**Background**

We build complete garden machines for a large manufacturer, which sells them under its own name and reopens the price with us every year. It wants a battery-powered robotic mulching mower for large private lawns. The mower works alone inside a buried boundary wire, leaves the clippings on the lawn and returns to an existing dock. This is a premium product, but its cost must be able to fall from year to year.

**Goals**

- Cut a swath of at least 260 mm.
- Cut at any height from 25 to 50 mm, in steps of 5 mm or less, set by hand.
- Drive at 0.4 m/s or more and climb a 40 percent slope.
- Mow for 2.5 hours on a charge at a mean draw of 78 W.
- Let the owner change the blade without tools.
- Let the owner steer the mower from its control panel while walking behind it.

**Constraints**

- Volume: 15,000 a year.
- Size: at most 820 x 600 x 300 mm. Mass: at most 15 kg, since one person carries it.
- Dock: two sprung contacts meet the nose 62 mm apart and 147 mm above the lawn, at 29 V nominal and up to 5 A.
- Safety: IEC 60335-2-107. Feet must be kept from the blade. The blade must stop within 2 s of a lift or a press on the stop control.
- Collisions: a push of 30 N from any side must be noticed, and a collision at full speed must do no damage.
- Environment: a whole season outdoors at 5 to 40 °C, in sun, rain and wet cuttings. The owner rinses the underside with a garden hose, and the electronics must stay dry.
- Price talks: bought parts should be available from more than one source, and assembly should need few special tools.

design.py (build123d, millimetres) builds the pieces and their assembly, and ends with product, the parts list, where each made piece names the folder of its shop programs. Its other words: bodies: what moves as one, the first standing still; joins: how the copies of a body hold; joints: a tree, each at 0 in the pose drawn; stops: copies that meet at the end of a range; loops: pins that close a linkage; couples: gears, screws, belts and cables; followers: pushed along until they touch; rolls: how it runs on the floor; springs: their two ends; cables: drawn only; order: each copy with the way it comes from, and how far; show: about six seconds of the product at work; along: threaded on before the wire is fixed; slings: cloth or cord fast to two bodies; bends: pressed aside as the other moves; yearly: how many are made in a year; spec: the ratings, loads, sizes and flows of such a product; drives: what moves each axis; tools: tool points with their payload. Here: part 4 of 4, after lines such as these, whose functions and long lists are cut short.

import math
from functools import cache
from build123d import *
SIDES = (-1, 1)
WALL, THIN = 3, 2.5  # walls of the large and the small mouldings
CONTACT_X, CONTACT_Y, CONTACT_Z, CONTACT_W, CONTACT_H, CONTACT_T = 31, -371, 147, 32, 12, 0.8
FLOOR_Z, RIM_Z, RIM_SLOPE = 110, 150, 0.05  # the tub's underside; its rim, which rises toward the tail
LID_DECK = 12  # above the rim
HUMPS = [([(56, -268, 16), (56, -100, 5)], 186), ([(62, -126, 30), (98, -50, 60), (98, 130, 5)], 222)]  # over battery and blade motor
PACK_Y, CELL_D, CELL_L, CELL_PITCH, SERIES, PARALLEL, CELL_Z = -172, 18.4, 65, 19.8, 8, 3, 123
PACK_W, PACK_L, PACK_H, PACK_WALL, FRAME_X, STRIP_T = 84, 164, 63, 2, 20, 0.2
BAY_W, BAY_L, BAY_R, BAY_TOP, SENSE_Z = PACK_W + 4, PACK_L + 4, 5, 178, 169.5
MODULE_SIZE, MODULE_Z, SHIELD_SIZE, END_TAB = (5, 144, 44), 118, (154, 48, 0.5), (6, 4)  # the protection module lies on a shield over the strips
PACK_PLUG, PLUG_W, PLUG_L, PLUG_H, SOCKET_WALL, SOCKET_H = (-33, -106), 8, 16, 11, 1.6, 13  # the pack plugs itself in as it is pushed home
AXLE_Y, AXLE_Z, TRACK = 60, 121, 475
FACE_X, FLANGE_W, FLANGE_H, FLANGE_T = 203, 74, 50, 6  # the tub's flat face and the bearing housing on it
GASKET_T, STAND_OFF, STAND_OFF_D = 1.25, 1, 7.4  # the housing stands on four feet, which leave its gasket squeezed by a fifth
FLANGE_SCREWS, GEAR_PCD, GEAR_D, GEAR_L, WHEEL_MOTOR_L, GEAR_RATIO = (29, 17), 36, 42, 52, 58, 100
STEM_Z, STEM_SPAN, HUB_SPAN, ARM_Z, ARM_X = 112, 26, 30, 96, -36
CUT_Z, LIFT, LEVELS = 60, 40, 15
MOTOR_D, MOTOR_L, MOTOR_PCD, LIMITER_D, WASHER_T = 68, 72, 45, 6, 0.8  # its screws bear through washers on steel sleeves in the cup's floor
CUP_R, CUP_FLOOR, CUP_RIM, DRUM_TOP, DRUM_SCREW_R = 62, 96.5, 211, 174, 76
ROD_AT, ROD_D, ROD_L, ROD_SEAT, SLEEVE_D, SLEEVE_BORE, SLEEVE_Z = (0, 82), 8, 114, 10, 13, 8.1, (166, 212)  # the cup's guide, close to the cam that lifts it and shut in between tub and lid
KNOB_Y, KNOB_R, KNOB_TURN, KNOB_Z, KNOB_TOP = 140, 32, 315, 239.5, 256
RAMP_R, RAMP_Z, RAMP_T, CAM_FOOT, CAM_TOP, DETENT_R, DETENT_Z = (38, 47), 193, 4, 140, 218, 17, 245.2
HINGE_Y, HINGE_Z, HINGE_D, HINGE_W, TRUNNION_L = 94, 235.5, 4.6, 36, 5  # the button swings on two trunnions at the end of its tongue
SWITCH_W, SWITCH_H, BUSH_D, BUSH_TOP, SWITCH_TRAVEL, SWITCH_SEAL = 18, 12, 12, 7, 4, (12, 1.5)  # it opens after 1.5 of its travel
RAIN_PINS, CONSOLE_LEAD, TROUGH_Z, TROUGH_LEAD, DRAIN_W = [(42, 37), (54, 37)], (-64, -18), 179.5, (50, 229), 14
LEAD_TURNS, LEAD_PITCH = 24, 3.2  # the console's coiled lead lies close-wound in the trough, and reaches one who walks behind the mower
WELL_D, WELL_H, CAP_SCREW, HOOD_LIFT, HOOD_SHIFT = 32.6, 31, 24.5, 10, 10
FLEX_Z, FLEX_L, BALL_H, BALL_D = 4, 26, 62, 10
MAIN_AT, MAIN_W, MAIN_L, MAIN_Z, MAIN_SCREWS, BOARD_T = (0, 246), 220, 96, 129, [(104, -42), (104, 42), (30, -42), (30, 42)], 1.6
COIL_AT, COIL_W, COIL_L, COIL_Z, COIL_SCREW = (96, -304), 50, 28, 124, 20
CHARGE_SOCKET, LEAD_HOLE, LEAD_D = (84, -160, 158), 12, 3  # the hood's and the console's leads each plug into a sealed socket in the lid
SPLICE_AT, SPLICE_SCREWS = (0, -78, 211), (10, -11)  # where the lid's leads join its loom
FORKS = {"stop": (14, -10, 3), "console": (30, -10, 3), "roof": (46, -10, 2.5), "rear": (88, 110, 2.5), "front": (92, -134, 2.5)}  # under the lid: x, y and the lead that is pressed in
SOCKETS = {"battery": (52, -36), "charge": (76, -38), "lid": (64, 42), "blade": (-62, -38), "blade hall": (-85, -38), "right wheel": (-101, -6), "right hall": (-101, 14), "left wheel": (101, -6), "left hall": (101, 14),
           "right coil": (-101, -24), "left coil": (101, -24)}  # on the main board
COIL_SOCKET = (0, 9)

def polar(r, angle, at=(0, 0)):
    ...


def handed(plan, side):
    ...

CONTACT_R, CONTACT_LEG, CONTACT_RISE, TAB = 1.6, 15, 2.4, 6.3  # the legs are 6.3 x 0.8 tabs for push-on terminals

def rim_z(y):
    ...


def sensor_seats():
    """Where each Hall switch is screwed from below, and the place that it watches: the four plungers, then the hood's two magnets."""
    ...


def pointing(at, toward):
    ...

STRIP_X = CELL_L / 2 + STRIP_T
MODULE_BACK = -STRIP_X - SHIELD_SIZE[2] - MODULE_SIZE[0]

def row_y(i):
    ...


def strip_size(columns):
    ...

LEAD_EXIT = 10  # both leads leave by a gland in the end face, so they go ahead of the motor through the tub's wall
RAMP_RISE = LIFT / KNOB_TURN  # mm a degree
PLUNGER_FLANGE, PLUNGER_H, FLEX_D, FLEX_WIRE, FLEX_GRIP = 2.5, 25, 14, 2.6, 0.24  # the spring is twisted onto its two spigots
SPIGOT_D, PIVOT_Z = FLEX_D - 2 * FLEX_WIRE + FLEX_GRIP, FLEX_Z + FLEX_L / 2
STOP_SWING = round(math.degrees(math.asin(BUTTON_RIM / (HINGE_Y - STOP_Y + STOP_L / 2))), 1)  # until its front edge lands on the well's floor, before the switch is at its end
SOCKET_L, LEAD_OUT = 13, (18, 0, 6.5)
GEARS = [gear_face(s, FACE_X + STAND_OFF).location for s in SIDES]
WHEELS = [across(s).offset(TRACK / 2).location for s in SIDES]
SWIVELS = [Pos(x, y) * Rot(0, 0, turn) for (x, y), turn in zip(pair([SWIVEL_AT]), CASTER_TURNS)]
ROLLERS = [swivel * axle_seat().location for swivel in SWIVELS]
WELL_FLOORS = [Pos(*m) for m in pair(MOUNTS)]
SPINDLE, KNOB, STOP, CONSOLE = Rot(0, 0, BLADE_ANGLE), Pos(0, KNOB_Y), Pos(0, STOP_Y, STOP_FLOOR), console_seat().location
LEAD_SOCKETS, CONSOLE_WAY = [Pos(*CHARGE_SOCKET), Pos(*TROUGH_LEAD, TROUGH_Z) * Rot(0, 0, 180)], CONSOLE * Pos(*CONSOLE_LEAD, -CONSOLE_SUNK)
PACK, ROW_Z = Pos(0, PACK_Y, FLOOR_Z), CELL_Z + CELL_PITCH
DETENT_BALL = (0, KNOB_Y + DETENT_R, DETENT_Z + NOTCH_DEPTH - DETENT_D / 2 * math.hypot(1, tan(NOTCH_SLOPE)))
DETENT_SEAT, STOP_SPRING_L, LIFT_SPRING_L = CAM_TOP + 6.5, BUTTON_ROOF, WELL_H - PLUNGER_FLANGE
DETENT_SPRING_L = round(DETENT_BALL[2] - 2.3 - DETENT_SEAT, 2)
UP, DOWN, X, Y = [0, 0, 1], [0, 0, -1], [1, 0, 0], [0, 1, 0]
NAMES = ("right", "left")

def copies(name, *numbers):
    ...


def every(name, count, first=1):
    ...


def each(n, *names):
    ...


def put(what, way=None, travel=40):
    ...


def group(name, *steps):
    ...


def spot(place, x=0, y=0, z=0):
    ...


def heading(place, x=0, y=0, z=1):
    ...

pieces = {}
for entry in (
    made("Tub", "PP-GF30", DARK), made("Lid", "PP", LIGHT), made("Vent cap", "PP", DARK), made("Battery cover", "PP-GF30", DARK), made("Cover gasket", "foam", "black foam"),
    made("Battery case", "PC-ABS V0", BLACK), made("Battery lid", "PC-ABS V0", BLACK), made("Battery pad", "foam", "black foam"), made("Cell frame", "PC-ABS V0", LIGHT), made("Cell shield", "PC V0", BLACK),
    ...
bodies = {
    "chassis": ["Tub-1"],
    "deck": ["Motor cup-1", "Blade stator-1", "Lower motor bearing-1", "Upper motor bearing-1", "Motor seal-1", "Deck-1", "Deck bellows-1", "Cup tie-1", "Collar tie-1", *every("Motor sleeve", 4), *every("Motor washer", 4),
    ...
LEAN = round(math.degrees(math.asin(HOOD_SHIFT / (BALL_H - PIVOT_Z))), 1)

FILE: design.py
joints = [
    {"name": "height knob", "type": "hinge", "on": "chassis", "moves": "knob", "at": [0, KNOB_Y, CAM_TOP], "axis": UP, "range": [0, KNOB_TURN], "holds_by": ["Detent ball-1", "Height knob-1"]},
    {"name": "detent", "type": "slide", "on": "chassis", "moves": "detent", "at": list(DETENT_BALL), "axis": UP, "range": [-1.6, 0]},
    {"name": "deck height", "type": "slide", "on": "chassis", "moves": "deck", "at": [*ROD_AT, sum(SLEEVE_Z) / 2], "axis": UP, "range": [-LIFT, 0]},
    {"name": "blade", "type": "hinge", "on": "deck", "moves": "blade", "at": [0, 0, CUP_FLOOR], "axis": UP},
    {"name": "stop", "type": "hinge", "on": "chassis", "moves": "stop button", "at": [0, HINGE_Y, HINGE_Z], "axis": X, "range": [0, STOP_SWING]},
    {"name": "stop switch", "type": "slide", "on": "chassis", "moves": "stop plunger", "at": spot(STOP), "axis": DOWN, "range": [0, SWITCH_TRAVEL]},
    {"name": "console", "type": "slide", "on": "chassis", "moves": "console", "at": spot(CONSOLE), "axis": heading(CONSOLE), "range": [0, 60], "loose": True},
    {"name": "hood lift", "type": "slide", "on": "chassis", "moves": "plungers", "at": spot(WELL_FLOORS[0]), "axis": UP, "range": [0, HOOD_LIFT]},
    *({"name": f"post {n}" if n > 1 else "hood shift", "type": "hinge", "on": "plungers", "moves": f"post {n}", "at": spot(well, z=PIVOT_Z), "axis": X, "range": [-LEAN, LEAN], "flexes": f"Bending spring-{n}"}
      for n, well in enumerate(WELL_FLOORS, 1)),
    {"name": "hood ball", "type": "hinge", "on": "post 1", "moves": "hood", "at": spot(WELL_FLOORS[0], z=BALL_H), "axis": X, "range": [-LEAN, LEAN]},
]
# The membrane is heat sealed, the pack's lid welded by ultrasound, the strips spot welded; the screws of gearboxes and blade motor are set with threadlocker
joins = [["Vent cap-1", "Tub-1", "snap"], ["Vent membrane-1", "Tub-1", "weld"], ["Battery lid-1", "Battery case-1", "weld"], ["Battery pad-1", "Battery lid-1", "glue"], ["Protection module-1", "Cell shield-1", "glue"],
         ["Battery plug-1", "Battery lid-1", "glue"], ["Battery socket-1", "Tub-1", "snap"], ["Grommet-1", "Console base-1", "snap"],
         *(["Cell shield-1", strip, "glue"] for strip in (*copies("Link strip", 2, 4, 6), *every("End strip", 2))),
         ["Console gasket-1", "Console base-1", "glue"], ["Deck bellows-1", "Motor cup-1", "press"],
         ["Star nut-1", "Cap nut-1", "overmould"], ["Console window-1", "Console top-1", "glue"], ["Display-1", "Console board-1", "solder"],
         ["Charging bezel-1", "Hood-1", "glue"], ["Cup tie-1", "Deck bellows-1", "clamp"], ["Collar tie-1", "Deck bellows-1", "clamp"]]
joins += [[f"Cell-{k + 1}", frame, "glue"] for k in range(SERIES * PARALLEL) for frame in every("Cell frame", 2)]
joins += [[f"Link strip-{i + 1}", cell, "weld"] for i in range(SERIES - 1) for cell in every("Cell", 2 * PARALLEL, PARALLEL * i + 1)]
joins += [[f"End strip-{n + 1}", cell, "weld"] for n, i in enumerate((0, SERIES - 1)) for cell in every("Cell", PARALLEL, PARALLEL * i + 1)]
couples = [{"follows": "deck height", "drive": "height knob", "ratio": -RAMP_RISE, "between": ["Motor cup-1", "Height cam-1"]}]
drives = [{"joint": "blade", "by": ["Blade stator-1", "Blade rotor-1"], "rated": 0.44, "peak": 0.8, "speed": 24000}]
springs = [{"copy": "Detent spring-1", "from": ["chassis", [*DETENT_BALL[:2], DETENT_SEAT]], "to": ["detent", [*DETENT_BALL[:2], DETENT_SEAT + DETENT_SPRING_L]]},
           {"copy": "Stop spring-1", "from": ["chassis", spot(STOP)], "to": ["stop button", spot(STOP, z=STOP_SPRING_L)]}]
for n, well in enumerate(WELL_FLOORS, 1):
    springs.append({"copy": f"Lift spring-{n}", "from": ["plungers", spot(well, z=PLUNGER_FLANGE)], "to": ["chassis", spot(well, z=WELL_H)]})
    springs.append({"copy": f"Bending spring-{n}", "from": ["plungers", spot(well, z=FLEX_Z)], "to": [f"post {n}", spot(well, z=FLEX_Z + FLEX_L)]})
    joins += [[*each(n, a, b), "press"] for a, b in (("Bending spring", "Mount plunger"), ("Bending spring", "Ball post"), ("Mount bellows", "Mount cap"), ("Lift magnet", "Mount plunger"))]

drive_steps, caster_steps, wheel_steps = [], [], []
for n, (side, name) in enumerate(zip(SIDES, NAMES), 1):
    inner, outer, out, back = 2 * n - 1, 2 * n, [side, 0, 0], [-side, 0, 0]
    free, fixed = heading(ROLLERS[n - 1]), heading(ROLLERS[n - 1], z=-1)
    bodies[f"{name} wheel"] = [*each(n, "Drive wheel", "Wheel hub", "Outer disc", "Inner disc", "Wheel axle", "Wheel clip", "Gearbox output"), *copies("Axle inner ring", inner, outer)]
    bodies[f"{name} rotor"] = [f"Wheel rotor-{n}"]
    bodies[f"{name} caster arm"] = [*each(n, "Caster arm", "Stem pin", "Caster axle", "Stem clip", "Caster clip", "Stem spacer", "Hub spacer"), *copies("Stem inner ring", inner, outer), *copies("Hub inner ring", inner, outer)]
    bodies[f"{name} caster"] = [f"Caster tyre-{n}", *copies("Caster half", inner, outer), *copies("Hub outer ring", inner, outer), *every("Caster screw", 3, 3 * n - 2)]
    joints += [{"name": f"{name} wheel", "type": "hinge", "on": "chassis", "moves": f"{name} wheel", "at": spot(WHEELS[n - 1]), "axis": X},
               {"name": f"{name} rotor", "type": "hinge", "on": "chassis", "moves": f"{name} rotor", "at": spot(GEARS[n - 1], z=-GEAR_L), "axis": X},
               {"name": f"{name} swivel", "type": "hinge", "on": "chassis", "moves": f"{name} caster arm", "at": spot(SWIVELS[n - 1], z=STEM_Z), "axis": UP},
               {"name": f"{name} caster", "type": "hinge", "on": f"{name} caster arm", "moves": f"{name} caster", "at": spot(ROLLERS[n - 1]), "axis": free}]
    couples.append({"follows": f"{name} rotor", "drive": f"{name} wheel", "ratio": GEAR_RATIO, "between": each(n, "Wheel rotor", "Gearbox output"), "unit": True})
    drives.append({"joint": f"{name} wheel", "by": each(n, "Wheel stator", "Wheel rotor"), "rated": 6, "peak": 12, "speed": 216})
    joins += [[*each(n, a, b), how] for a, b, how in (("Outer disc", "Drive wheel", "snap"), ("Inner disc", "Drive wheel", "snap"), ("Axle seal", "Bearing housing", "press"), ("Stem pin", "Caster arm", "press"),
                                                      ("Caster axle", "Caster arm", "press"), ("Wheel clip", "Wheel axle", "snap"), ("Stem clip", "Stem pin", "snap"), ("Caster clip", "Caster axle", "snap"))]
    joins += [[f"Hood magnet-{n}", "Hood-1", "glue"], [f"Charging contact-{n}", "Charging bezel-1", "press"], [f"Rain pin-{n}", "Console board-1", "solder"],
              [f"Console magnet-{n}", "Console base-1", "glue"], [f"Lid magnet-{n}", "Lid-1", "press"], [f"Buffer-{n}", "Lid-1", "press"],
              [f"Stem seal-{n}", "Tub-1", "press"], [f"Lead socket-{n}", "Lid-1", "snap"], [*each(n, "Lead plug", "Lead socket"), "snap"]]
    for k in (inner, outer):
        joins += [[f"Axle inner ring-{k}", f"Wheel axle-{n}", "press"], [f"Stem outer ring-{k}", "Tub-1", "press"], [f"Hub outer ring-{k}", f"Caster half-{k}", "press"]]
    bearing = lambda kind, k: each(k, f"{kind} inner ring", f"{kind} outer ring")
    drive_steps += [group(f"{name} axle", put(f"Wheel axle-{n}"), put(bearing("Axle", inner), back), put(bearing("Axle", outer), out)),
                    group(f"{name} drive", put(f"Bearing housing-{n}"), put(f"Axle seal-{n}", back), put(f"@{name} axle", back, 60), put(each(n, "Gearbox case", "Gearbox output", "Wheel stator", "Wheel rotor"), back),
                          put(every("Gearbox screw", 4, 4 * n - 3), out), put(f"Housing gasket-{n}", back, 130)),
                    put(f"@{name} drive", out, 130), put(every("Flange screw", 4, 4 * n - 3), out)]
    caster_steps += [group(f"{name} roller", put(f"Caster half-{inner}"), put(f"Caster tyre-{n}", free), put(f"Caster half-{outer}", free), put(every("Caster screw", 3, 3 * n - 2), free),
                           put(bearing("Hub", inner), fixed), put(f"Hub spacer-{n}", free), put(bearing("Hub", outer), free)),
                     group(f"{name} caster", put(f"Caster arm-{n}"), put(f"Stem pin-{n}", DOWN, 60), put(f"Caster axle-{n}", fixed, 70), put(f"@{name} roller", free, 70),
                           {"put": [f"Caster clip-{n}"], "path": [heading(ROLLERS[n - 1], -11, 0, 0), heading(ROLLERS[n - 1], 0, 0, 20)]}),
                     put(f"Stem seal-{n}", DOWN), put(bearing("Stem", inner), DOWN), put(f"Stem spacer-{n}", UP), put(bearing("Stem", outer), UP), put(f"@{name} caster", DOWN, 60),
                     {"put": [f"Stem clip-{n}"], "path": [heading(SWIVELS[n - 1], -11, 0, 0), [0, 0, 60]]}]
    wheel_steps += [group(f"{name} rim", put(f"Drive wheel-{n}"), put(f"Inner disc-{n}", back)), put(f"Wheel hub-{n}", out), put(f"@{name} rim", out, 50),
                    {"put": [f"Wheel clip-{n}"], "path": [[0, -11 * side, 0], [30 * side, 0, 0]]}, put(f"Outer disc-{n}", out)]

CONSOLE_UP, CONSOLE_DOWN, LEFT, AHEAD = heading(CONSOLE), heading(CONSOLE, z=-1), [-1, 0, 0], [0, -1, 0]
order = [
    put("Tub-1"), put("Vent cap-1", DOWN), put("Vent membrane-1", UP), put("Battery socket-1", DOWN, 90),
    group("cells", put("Cell frame-1"), put(every("Cell", SERIES * PARALLEL), X, 70), put("Cell frame-2", X), put(copies("Link strip", 1, 3, 5, 7), X), put([*copies("Link strip", 2, 4, 6), *every("End strip", 2)], LEFT),
          put("Cell shield-1", LEFT), put("Protection module-1", LEFT)),
    # Every lead, the plug's too, is soldered to the module before the block goes into its case
    group("pack lid", put("Battery lid-1"), put(["Battery plug-1", "Battery pad-1"], UP)), group("battery", put("Battery case-1"), put("@cells", UP, 70), put("@pack lid", UP)),
    *caster_steps, *drive_steps,
    put("Guide rod-1", UP, 90), put("Guide drum-1", UP, 90), put(every("Drum screw", 4), UP, 90),
    put(["Main board-1", *every("Coil board", 2)], UP, 90), put(every("Board screw", 12), UP, 70),
    group("motor unit", put("Motor cup-1"), put("Motor seal-1", UP, 150), put(each(1, "Blade stator", "Blade rotor", "Lower motor bearing", "Upper motor bearing"), UP, 150),
          put(every("Motor sleeve", 4), DOWN), put(every("Motor washer", 4), DOWN), put(every("Motor screw", 4), DOWN), put("Height cam-1", Y)),
    put("@motor unit", UP, 150),
    group("switch", put(["Stop switch-1", "Stop plunger-1"]), put("Switch seal-1", UP)),
    group("lid", put("Lid-1"), put([*every("Lead socket", 2), *every("Buffer", 2)], UP), put([*every("Hall switch", 6), *every("Lid magnet", 2), "Loom splice-1"], DOWN, 100),
          put([*every("Switch screw", 6), *every("Splice screw", 2)], DOWN, 100), put("@switch", DOWN, 100), put("Switch nut-1", UP)),
    # The lid's loom and its charge lead are plugged into the main board with the lid held 200 above the tub
    put("Lid seal-1", UP, 130), put("@lid", UP, 140), put([*every("Well screw seal", 4), *every("Lid screw seal", 7)], DOWN, 100), put(every("Well screw", 4), DOWN, 70), put(every("Lid screw", 7), DOWN, 100),
    put(every("Rim screw seal", 13), UP, 90), put(every("Rim screw", 13), UP, 90),
    put("@battery", DOWN, 90), put("Cover gasket-1", DOWN), {"put": ["Battery cover-1"], "path": [[0, 0, -9], [-5, 0, 0], [0, 0, -12], [0, -300, 0]]}, put(every("Cover screw", 6), DOWN),
    put("Deck bellows-1", DOWN, 60), {"put": each(1, "Cup tie", "Collar tie"), "in_place": "tied"}, put("Deck-1", DOWN, 60), put(every("Deck screw", 3), DOWN, 60),
    group("carrier", put("Blade carrier-1"), put("Blade disc-1", UP), put(every("Disc screw", 2), UP)), put("@carrier", DOWN, 50), put("Blade-1", DOWN),
    group("nut", put("Cap nut-1"), put("Star nut-1", DOWN)), put("@nut", DOWN),
    *wheel_steps,
    put("Stop spring-1", UP), put("Stop button-1", UP), put("Stop keeper-1", UP), put(every("Keeper screw", 2), UP),
    put("Detent spring-1", UP), put(["Detent ball-1", "Knob seal-1"], UP), put("Height knob-1", UP), put("Knob screw-1", UP),
    *(step for n in range(1, 5) for step in (group(f"mount {n}", put(f"Mount plunger-{n}"), put(f"Bending spring-{n}", UP), put(f"Ball post-{n}", UP), put(f"Tie screw-{n}", DOWN),
                                                   put(f"Lift magnet-{n}", DOWN)), put(f"@mount {n}", UP, 50))),
    put(every("Lift spring", 4), UP, 70), put(every("Mount cap", 4), UP, 70), put(every("Cap screw", 8), UP), put(every("Mount bellows", 4), UP),
    group("port", put("Charging bezel-1"), put(every("Charging contact", 2), AHEAD)),
    group("hood", put("Hood-1"), put("Top panel-1", UP), put(every("Panel screw", 6), DOWN), put([*every("Snap cup", 4), *every("Hood magnet", 2)], DOWN), put(every("Cup screw", 8), DOWN), put("@port", AHEAD, 70),
          put(["Front bumper-1", "Rear bumper-1"], DOWN, 50), put(every("Bumper screw", 5), DOWN, 70)),
    # The hood's lead is long enough to be plugged in with the hood held over the chassis
    put("Lead plug-1", UP), put("@hood", UP, 220),
    group("face", put("Console top-1"), put("Console window-1", CONSOLE_UP), put("Keypad-1", CONSOLE_DOWN)),
    group("card", put("Console board-1"), put(["Display-1", *every("Rain pin", 2)], CONSOLE_UP), put(every("Rain pin seal", 2), CONSOLE_UP)),
    group("console", put("Console base-1"), put(["Grommet-1", "Console gasket-1", *every("Console magnet", 2)], CONSOLE_UP), put("@card", CONSOLE_UP), put("@face", CONSOLE_UP),
          put(every("Console screw seal", 4), CONSOLE_DOWN), put(every("Console screw", 4), CONSOLE_DOWN)),
    put("Lead plug-2", UP), put("@console", CONSOLE_UP, 60),
]


def cable(d, colour, *way):
    """way: points on the chassis, or (body, point). At each point the cable heads from the last toward the next."""
    marks = [p if isinstance(p[0], str) else ("chassis", p) for p in way]
    spots = [Vector(*p) for _, p in marks]
    legs = [(b - a).normalized() for a, b in zip(spots, spots[1:])]
    ways = [(a + b).normalized() for a, b in zip(legs[:1] + legs, legs + legs[-1:])]
    return {"d": d, "finish": f"{colour} rubber", "through": [[body, [round(v, 2) for v in p], [round(v, 3) for v in w]] for (body, _), p, w in zip(marks, spots, ways)]}


def plug(name):
    """The last points of a cable that comes down into a socket of the main board."""
    x, y = MAIN_AT[0] + SOCKETS[name][0], MAIN_AT[1] + SOCKETS[name][1]
    return (x, y - 14, MAIN_Z + 33), (x, y, MAIN_Z + 14), (x, y, MAIN_Z + BOARD_T)


def down_through(grommet):
    return [spot(grommet, z=z) for z in (8, THIN + 1.5, -2, -7)]


def coil_plug(side):
    x, y = side * COIL_AT[0] + COIL_SOCKET[0], COIL_AT[1] + COIL_SOCKET[1]
    return (x, y + 12, COIL_Z + 17), (x, y, COIL_Z + 6), (x, y, COIL_Z + BOARD_T)


def in_fork(name, roof, side=1, way=-1):
    """The two points of a lead in a fork under the lid's roof, heading for the nose (-1) or the tail (1)."""
    x, y, _ = FORKS[name]
    return [(side * x, y + way * dy, roof - THIN - 3.5) for dy in (-4, 4)]


def into_splice(x):
    """From over the motor cup down into the splice's top."""
    _, y, z = SPLICE_AT
    return (x, y + 22, z + 5.5), (x, y + 8, z + 4.5), (x, y, z)


def on_lid(x, y):
    return x, y, rim_z(y) + LID_DECK + 2.2


# Rails: the pack gives 29 V and up to 20 A through its protection module and the 20 A, 58 V fuse F1; a shunt in the return is read both ways. Two FETs of 60 V and 50 A pass it on as motor power, once a resistor has filled
#   the bridges' capacitors; the controller reads that rail, and so finds a switch that has failed. Braking current returns to the pack through their body diodes, and a TVS clamps the rail.
#   12 V 1 A for the gate drivers, 5 V 0.6 A for sensors and console, 3.3 V 0.1 A for controller and coil boards. These rails sleep, at 0.1 mA, until the dock or a press on the stop button wakes them.
# Charging, up to 5 A: the contacts' two leads, their plug in the lid, an ideal diode and a FET. The controller reads the dock's voltage and the current; the dock also feeds the rails, so it revives a pack that has cut off.
# Blade motor, 8 A, 14.5 A at its peak: three IR2104, each with its own enable, six CSD18540Q5B and a shunt; three-core lead on a 16 A plug, and a six-core lead for its Hall sensors and its thermistor, by which
#   the controller cuts the current back from 90 C. Both loop through the notch in the cup's rim. The bridge brakes it in under 2 s.
# Wheel motors, 1.3 A, limited to 2.2 A: a DRV8313 each, with a shunt, a fault line and a reset; three-core and five-core leads. The bridges brake them, and the Hall pulses give the distance.
# Stop switch: one channel clears a latch that holds the motor switch on, the other is read by the controller; four-core lead to the lid's loom.
# Boundary coils: amplified on the coil boards, three-core leads. Lift and collision switches: three-core leads to the lid's loom, whose 16 cores end in one plug on the main board.
# Console with display, keys and rain pins: 5 V and a serial line on the coiled four-core lead
MODULE_X, MODULE_TOP, MOTOR_TOP, LEG_Y = MODULE_BACK + MODULE_SIZE[0] / 2, MODULE_Z + MODULE_SIZE[2], CUP_FLOOR + MOTOR_L, CONTACT_Y - CONTACT_RISE + CONTACT_LEG
TAB_Z, ROOF_Z, PLUG_FOOT = ROW_Z + strip_size(1)[1] / 2 + END_TAB[1] / 2, HUMPS[1][1], FLOOR_Z + PACK_H - 0.8
cables = [
    cable(5, "black", (MODULE_X - 1, PACK_Y - 10, MODULE_TOP), (MODULE_X - 1.8, PACK_Y + 10, MODULE_TOP + 4), (MODULE_X - 1.8, PACK_PLUG[1] - 22, MODULE_TOP + 5), (MODULE_X, PACK_PLUG[1] - 5, PLUG_FOOT)),
    cable(5.5, "black", (*PACK_PLUG, BAY_TOP + SOCKET_H), (PACK_PLUG[0] + 3, PACK_PLUG[1], BAY_TOP + SOCKET_H + 10), (-10, -107, 207), (20, -104, 196), (55, -86, 184), (78, -34, 168), (80, 60, 158), (66, 150, 158), *plug("battery")),
    *(cable(2.5, colour, (-STRIP_X, row_y(i), TAB_Z), (MODULE_X, row_y(i) + way * 7, TAB_Z - 3), (MODULE_X, row_y(i) + way * 16, MODULE_TOP)) for colour, i, way in (("black", 0, 1), ("red", SERIES - 1, -1))),
    *(cable(1, "white", (STRIP_X, y, MODULE_TOP), (CELL_L / 2 + 4, y, SENSE_Z - 3.5), (CELL_L / 2, y, SENSE_Z), (FRAME_X, y, SENSE_Z), (-FRAME_X, y, SENSE_Z), (-CELL_L / 2, y, SENSE_Z), (MODULE_X, y, SENSE_Z - 4), (MODULE_X, y, MODULE_TOP))
      for y in (row_y(i + 0.5) for i in range(0, SERIES, 2))),
    *(cable(1, "white", (-STRIP_X, y, MODULE_TOP + 4), (MODULE_X + 0.8, y, MODULE_TOP + 3.5), (MODULE_X, y, MODULE_TOP)) for y in (row_y(i + 0.5) for i in range(1, SERIES - 1, 2))),
    cable(1, "black", (MODULE_X, PACK_Y + 5, MODULE_TOP), (MODULE_X + 0.5, PACK_Y + 4, SENSE_Z - 2), (-CELL_L / 2, PACK_Y + 2, SENSE_Z + 1), (-26, PACK_Y + 3.6, SENSE_Z)),  # to the thermistor on a middle cell
    *(cable(d, "black", ("deck", (-10, y, MOTOR_TOP)), ("deck", (-12, y, MOTOR_TOP + 18)), (-36, y + 8, CUP_RIM - 6), (-64, y + 16, CUP_RIM - 6), (x - 4, y + 62, 186), (x, 125, 158), *plug(name))
      for d, y, x, name in ((5, 15, -72, "blade"), (3.5, 6, -82, "blade hall"))),
    # The lid's loom, and the charge socket's lead
    cable(7, "grey", (*SPLICE_AT[:2], SPLICE_AT[2] - 9), (6, -77, 190), (40, -74, 170), (90, -62, 142), (128, -26, 132), (122, 14, 140), (110, 50, 151), (100, 100, 153), (78, 140, 168), (66, 205, 168), *plug("lid")),
    cable(5, "black", spot(LEAD_SOCKETS[0], z=-SOCKET_L), (89, -156, 132), (112, -132, 128), (142, -80, 127), (146, -42, 129), (120, -4, 131), (96, 24, 140), (86, 62, 150), (84, 150, 152), *plug("charge")),
    cable(3, "black", spot(STOP, 4, -SWITCH_W / 2, -12.5), (9, 36, 216.5), *in_fork("stop", ROOF_Z), *into_splice(-2)),
    cable(LEAD_D, "black", spot(LEAD_SOCKETS[1], z=-SOCKET_L), (52, 224, 159), (58, 205, 162), (62, 170, 196), (62, 110, 214), (38, 40, 216), *in_fork("console", ROOF_Z), *into_splice(4)),
    cable(LEAD_D, "black", ("console", spot(CONSOLE, *CONSOLE_LEAD, -BOARD_T)), *(("console", p) for p in down_through(CONSOLE_WAY)),
          *((-56 + LEAD_PITCH * k / 6, *polar(9.5, -90 + 60 * k, (TROUGH_LEAD[1], TROUGH_Z + 11.5))) for k in range(6 * LEAD_TURNS)),
          spot(LEAD_SOCKETS[1], LEAD_OUT[0] + 6, 1, LEAD_OUT[2]), spot(LEAD_SOCKETS[1], *LEAD_OUT)),
]
seats = [spot(pointing(at, toward), -4.5, 0, -1.5) for at, toward in sensor_seats()]
for n, (s, name) in enumerate(zip(SIDES, NAMES)):
    leg, motor_end, (_, splice_y, splice_z) = s * (CONTACT_X - CONTACT_W / 2), FACE_X + STAND_OFF - GEAR_L - WHEEL_MOTOR_L - 3, SPLICE_AT
    slack = [(s * 15, -322 + 3 * s), (40 + s, -305 - 2 * s), (68 + 2 * s, -284), (78 + 2 * s, -240), (92 + s, -190 - 2 * s), (130, -176 - 2 * s), (166 + 2 * s, -160), (160 + s, -128 + 2 * s), (132 - s, -132 + 2 * s)]
    cables += [
        cable(LEAD_D, ("black", "red")[n], ("hood", (leg, LEG_Y, CONTACT_Z)), ("hood", (leg, LEG_Y + 10, CONTACT_Z + 1.5)), *(on_lid(*p) for p in slack),
              spot(LEAD_SOCKETS[0], LEAD_OUT[0] + 12, 1.6 * s + 3, LEAD_OUT[2]), spot(LEAD_SOCKETS[0], LEAD_OUT[0], 1.6 * s, LEAD_OUT[2])),
        *(cable(d, "black", (s * motor_end, AXLE_Y + dy, AXLE_Z + LEAD_EXIT), (s * (motor_end - 14 + dy / 2), AXLE_Y + dy + 6, AXLE_Z + LEAD_EXIT + 2), (s * (x - 20), AXLE_Y + 32, z - 14), (s * x, 160, z), *plug(f"{name} {lead}"))
          for d, dy, x, z, lead in ((4, 4, 99, 152, "wheel"), (3.5, -4, 94, 158, "hall"))),
        cable(3.5, "grey", *reversed(coil_plug(s)), *handed([(72, -258, 136), (76, -185, 130), (150, -130, 130), (176, -60, 136), (168, 40, 151), (150, 100, 151), (102, 138, 142), (100, 180, 146)], s), *plug(f"{name} coil")),
        cable(2.5, "grey", seats[n], (s * 106, -178, 126), (s * 94, -152, 146), *in_fork("front", rim_z(FORKS["front"][1]) + LID_DECK, s, 1),
              *handed([(84, -108, 150), (68, -90, 162), (52, -82, 194), (32, splice_y - 3, splice_z - 6), (16, splice_y - 3, splice_z - 6)], s)),
        cable(2.5, "grey", seats[2 + n], *handed([(138, 214, 143), (116, 206, 152), (92, 176, 164), (82, 145, 196)], s), *in_fork("rear", ROOF_Z, s), (s * 58, 40, 216), *in_fork("roof", ROOF_Z, s), *into_splice(s * 11)),
        cable(2.5, "grey", seats[4 + n], *handed([(69, -60, 212), (58, -70, 206), (34, splice_y + 3, splice_z - 5), (16, splice_y + 3, splice_z - 5)], s)),
    ]

product = {
    "name": "Robotic lawn mower",
    "yearly": 15000,
    "pieces": pieces,
    "bodies": bodies,
    "joins": joins,
    "joints": joints,
    "loops": [{"between": ["hood", f"post {n}"], "at": spot(WELL_FLOORS[n - 1], z=BALL_H), "axis": X} for n in (2, 3, 4)],
    "couples": couples,
    "followers": [{"joint": "detent", "between": ["Detent ball-1", "Height knob-1"], "toward": 1}, {"joint": "stop switch", "between": ["Stop plunger-1", "Stop button-1"], "toward": -1}],
    "stops": [{"joint": "height knob", "at": at, "between": ["Height knob-1", "Lid-1"]} for at in (0, KNOB_TURN)]
    + [{"joint": "stop", "at": 0, "between": ["Stop button-1", "Stop keeper-1"]}, {"joint": "stop", "at": STOP_SWING, "between": ["Stop button-1", "Lid-1"]}]
    + [{"joint": "hood shift", "at": at, "between": ["Hood-1", "Buffer-1"]} for at in (-LEAN, LEAN)]
    + [{"joint": "hood lift", "at": 0, "between": ["Mount plunger-1", "Lid-1"]}, {"joint": "hood lift", "at": HOOD_LIFT, "between": ["Mount plunger-1", "Mount cap-1"]}],
    "springs": springs,
    "bends": [each(n, "Mount bellows", "Ball post") for n in range(1, 5)],
    "slings": [["Deck bellows-1", "deck", "chassis"]],
    "drives": drives,
    "tools": [{"on": "Blade-1", "at": [0, 0, CUT_Z], "payload_kg": 0}],
    "rolls": {"along": AHEAD, "wheels": [[f"{name} wheel", f"Drive wheel-{n}"] for n, name in enumerate(NAMES, 1)] + [[f"{name} caster", f"Caster tyre-{n}"] for n, name in enumerate(NAMES, 1)]},
    "cables": cables,
    "order": order,
    "show": [{"move": {"height knob": 225}, "seconds": 1.2}, {"move": {"roll": 600, "blade": -2880}, "seconds": 2, "steady": True}, {"move": {"hood shift": -LEAN, "blade": -3240}, "seconds": 0.4},
             {"move": {"hood shift": 0, "roll": 350, "right swivel": 180, "left swivel": 180, "blade": -4320}, "seconds": 1.2}, {"move": {"stop": STOP_SWING}, "seconds": 0.4}, {"move": {"stop": 0, "height knob": 0}, "seconds": 1}],
    "spec": {"size": [540, 730, 270], "grams": 13000, "volts": 29, "watts": 78, "run_hours": 2.5},
}
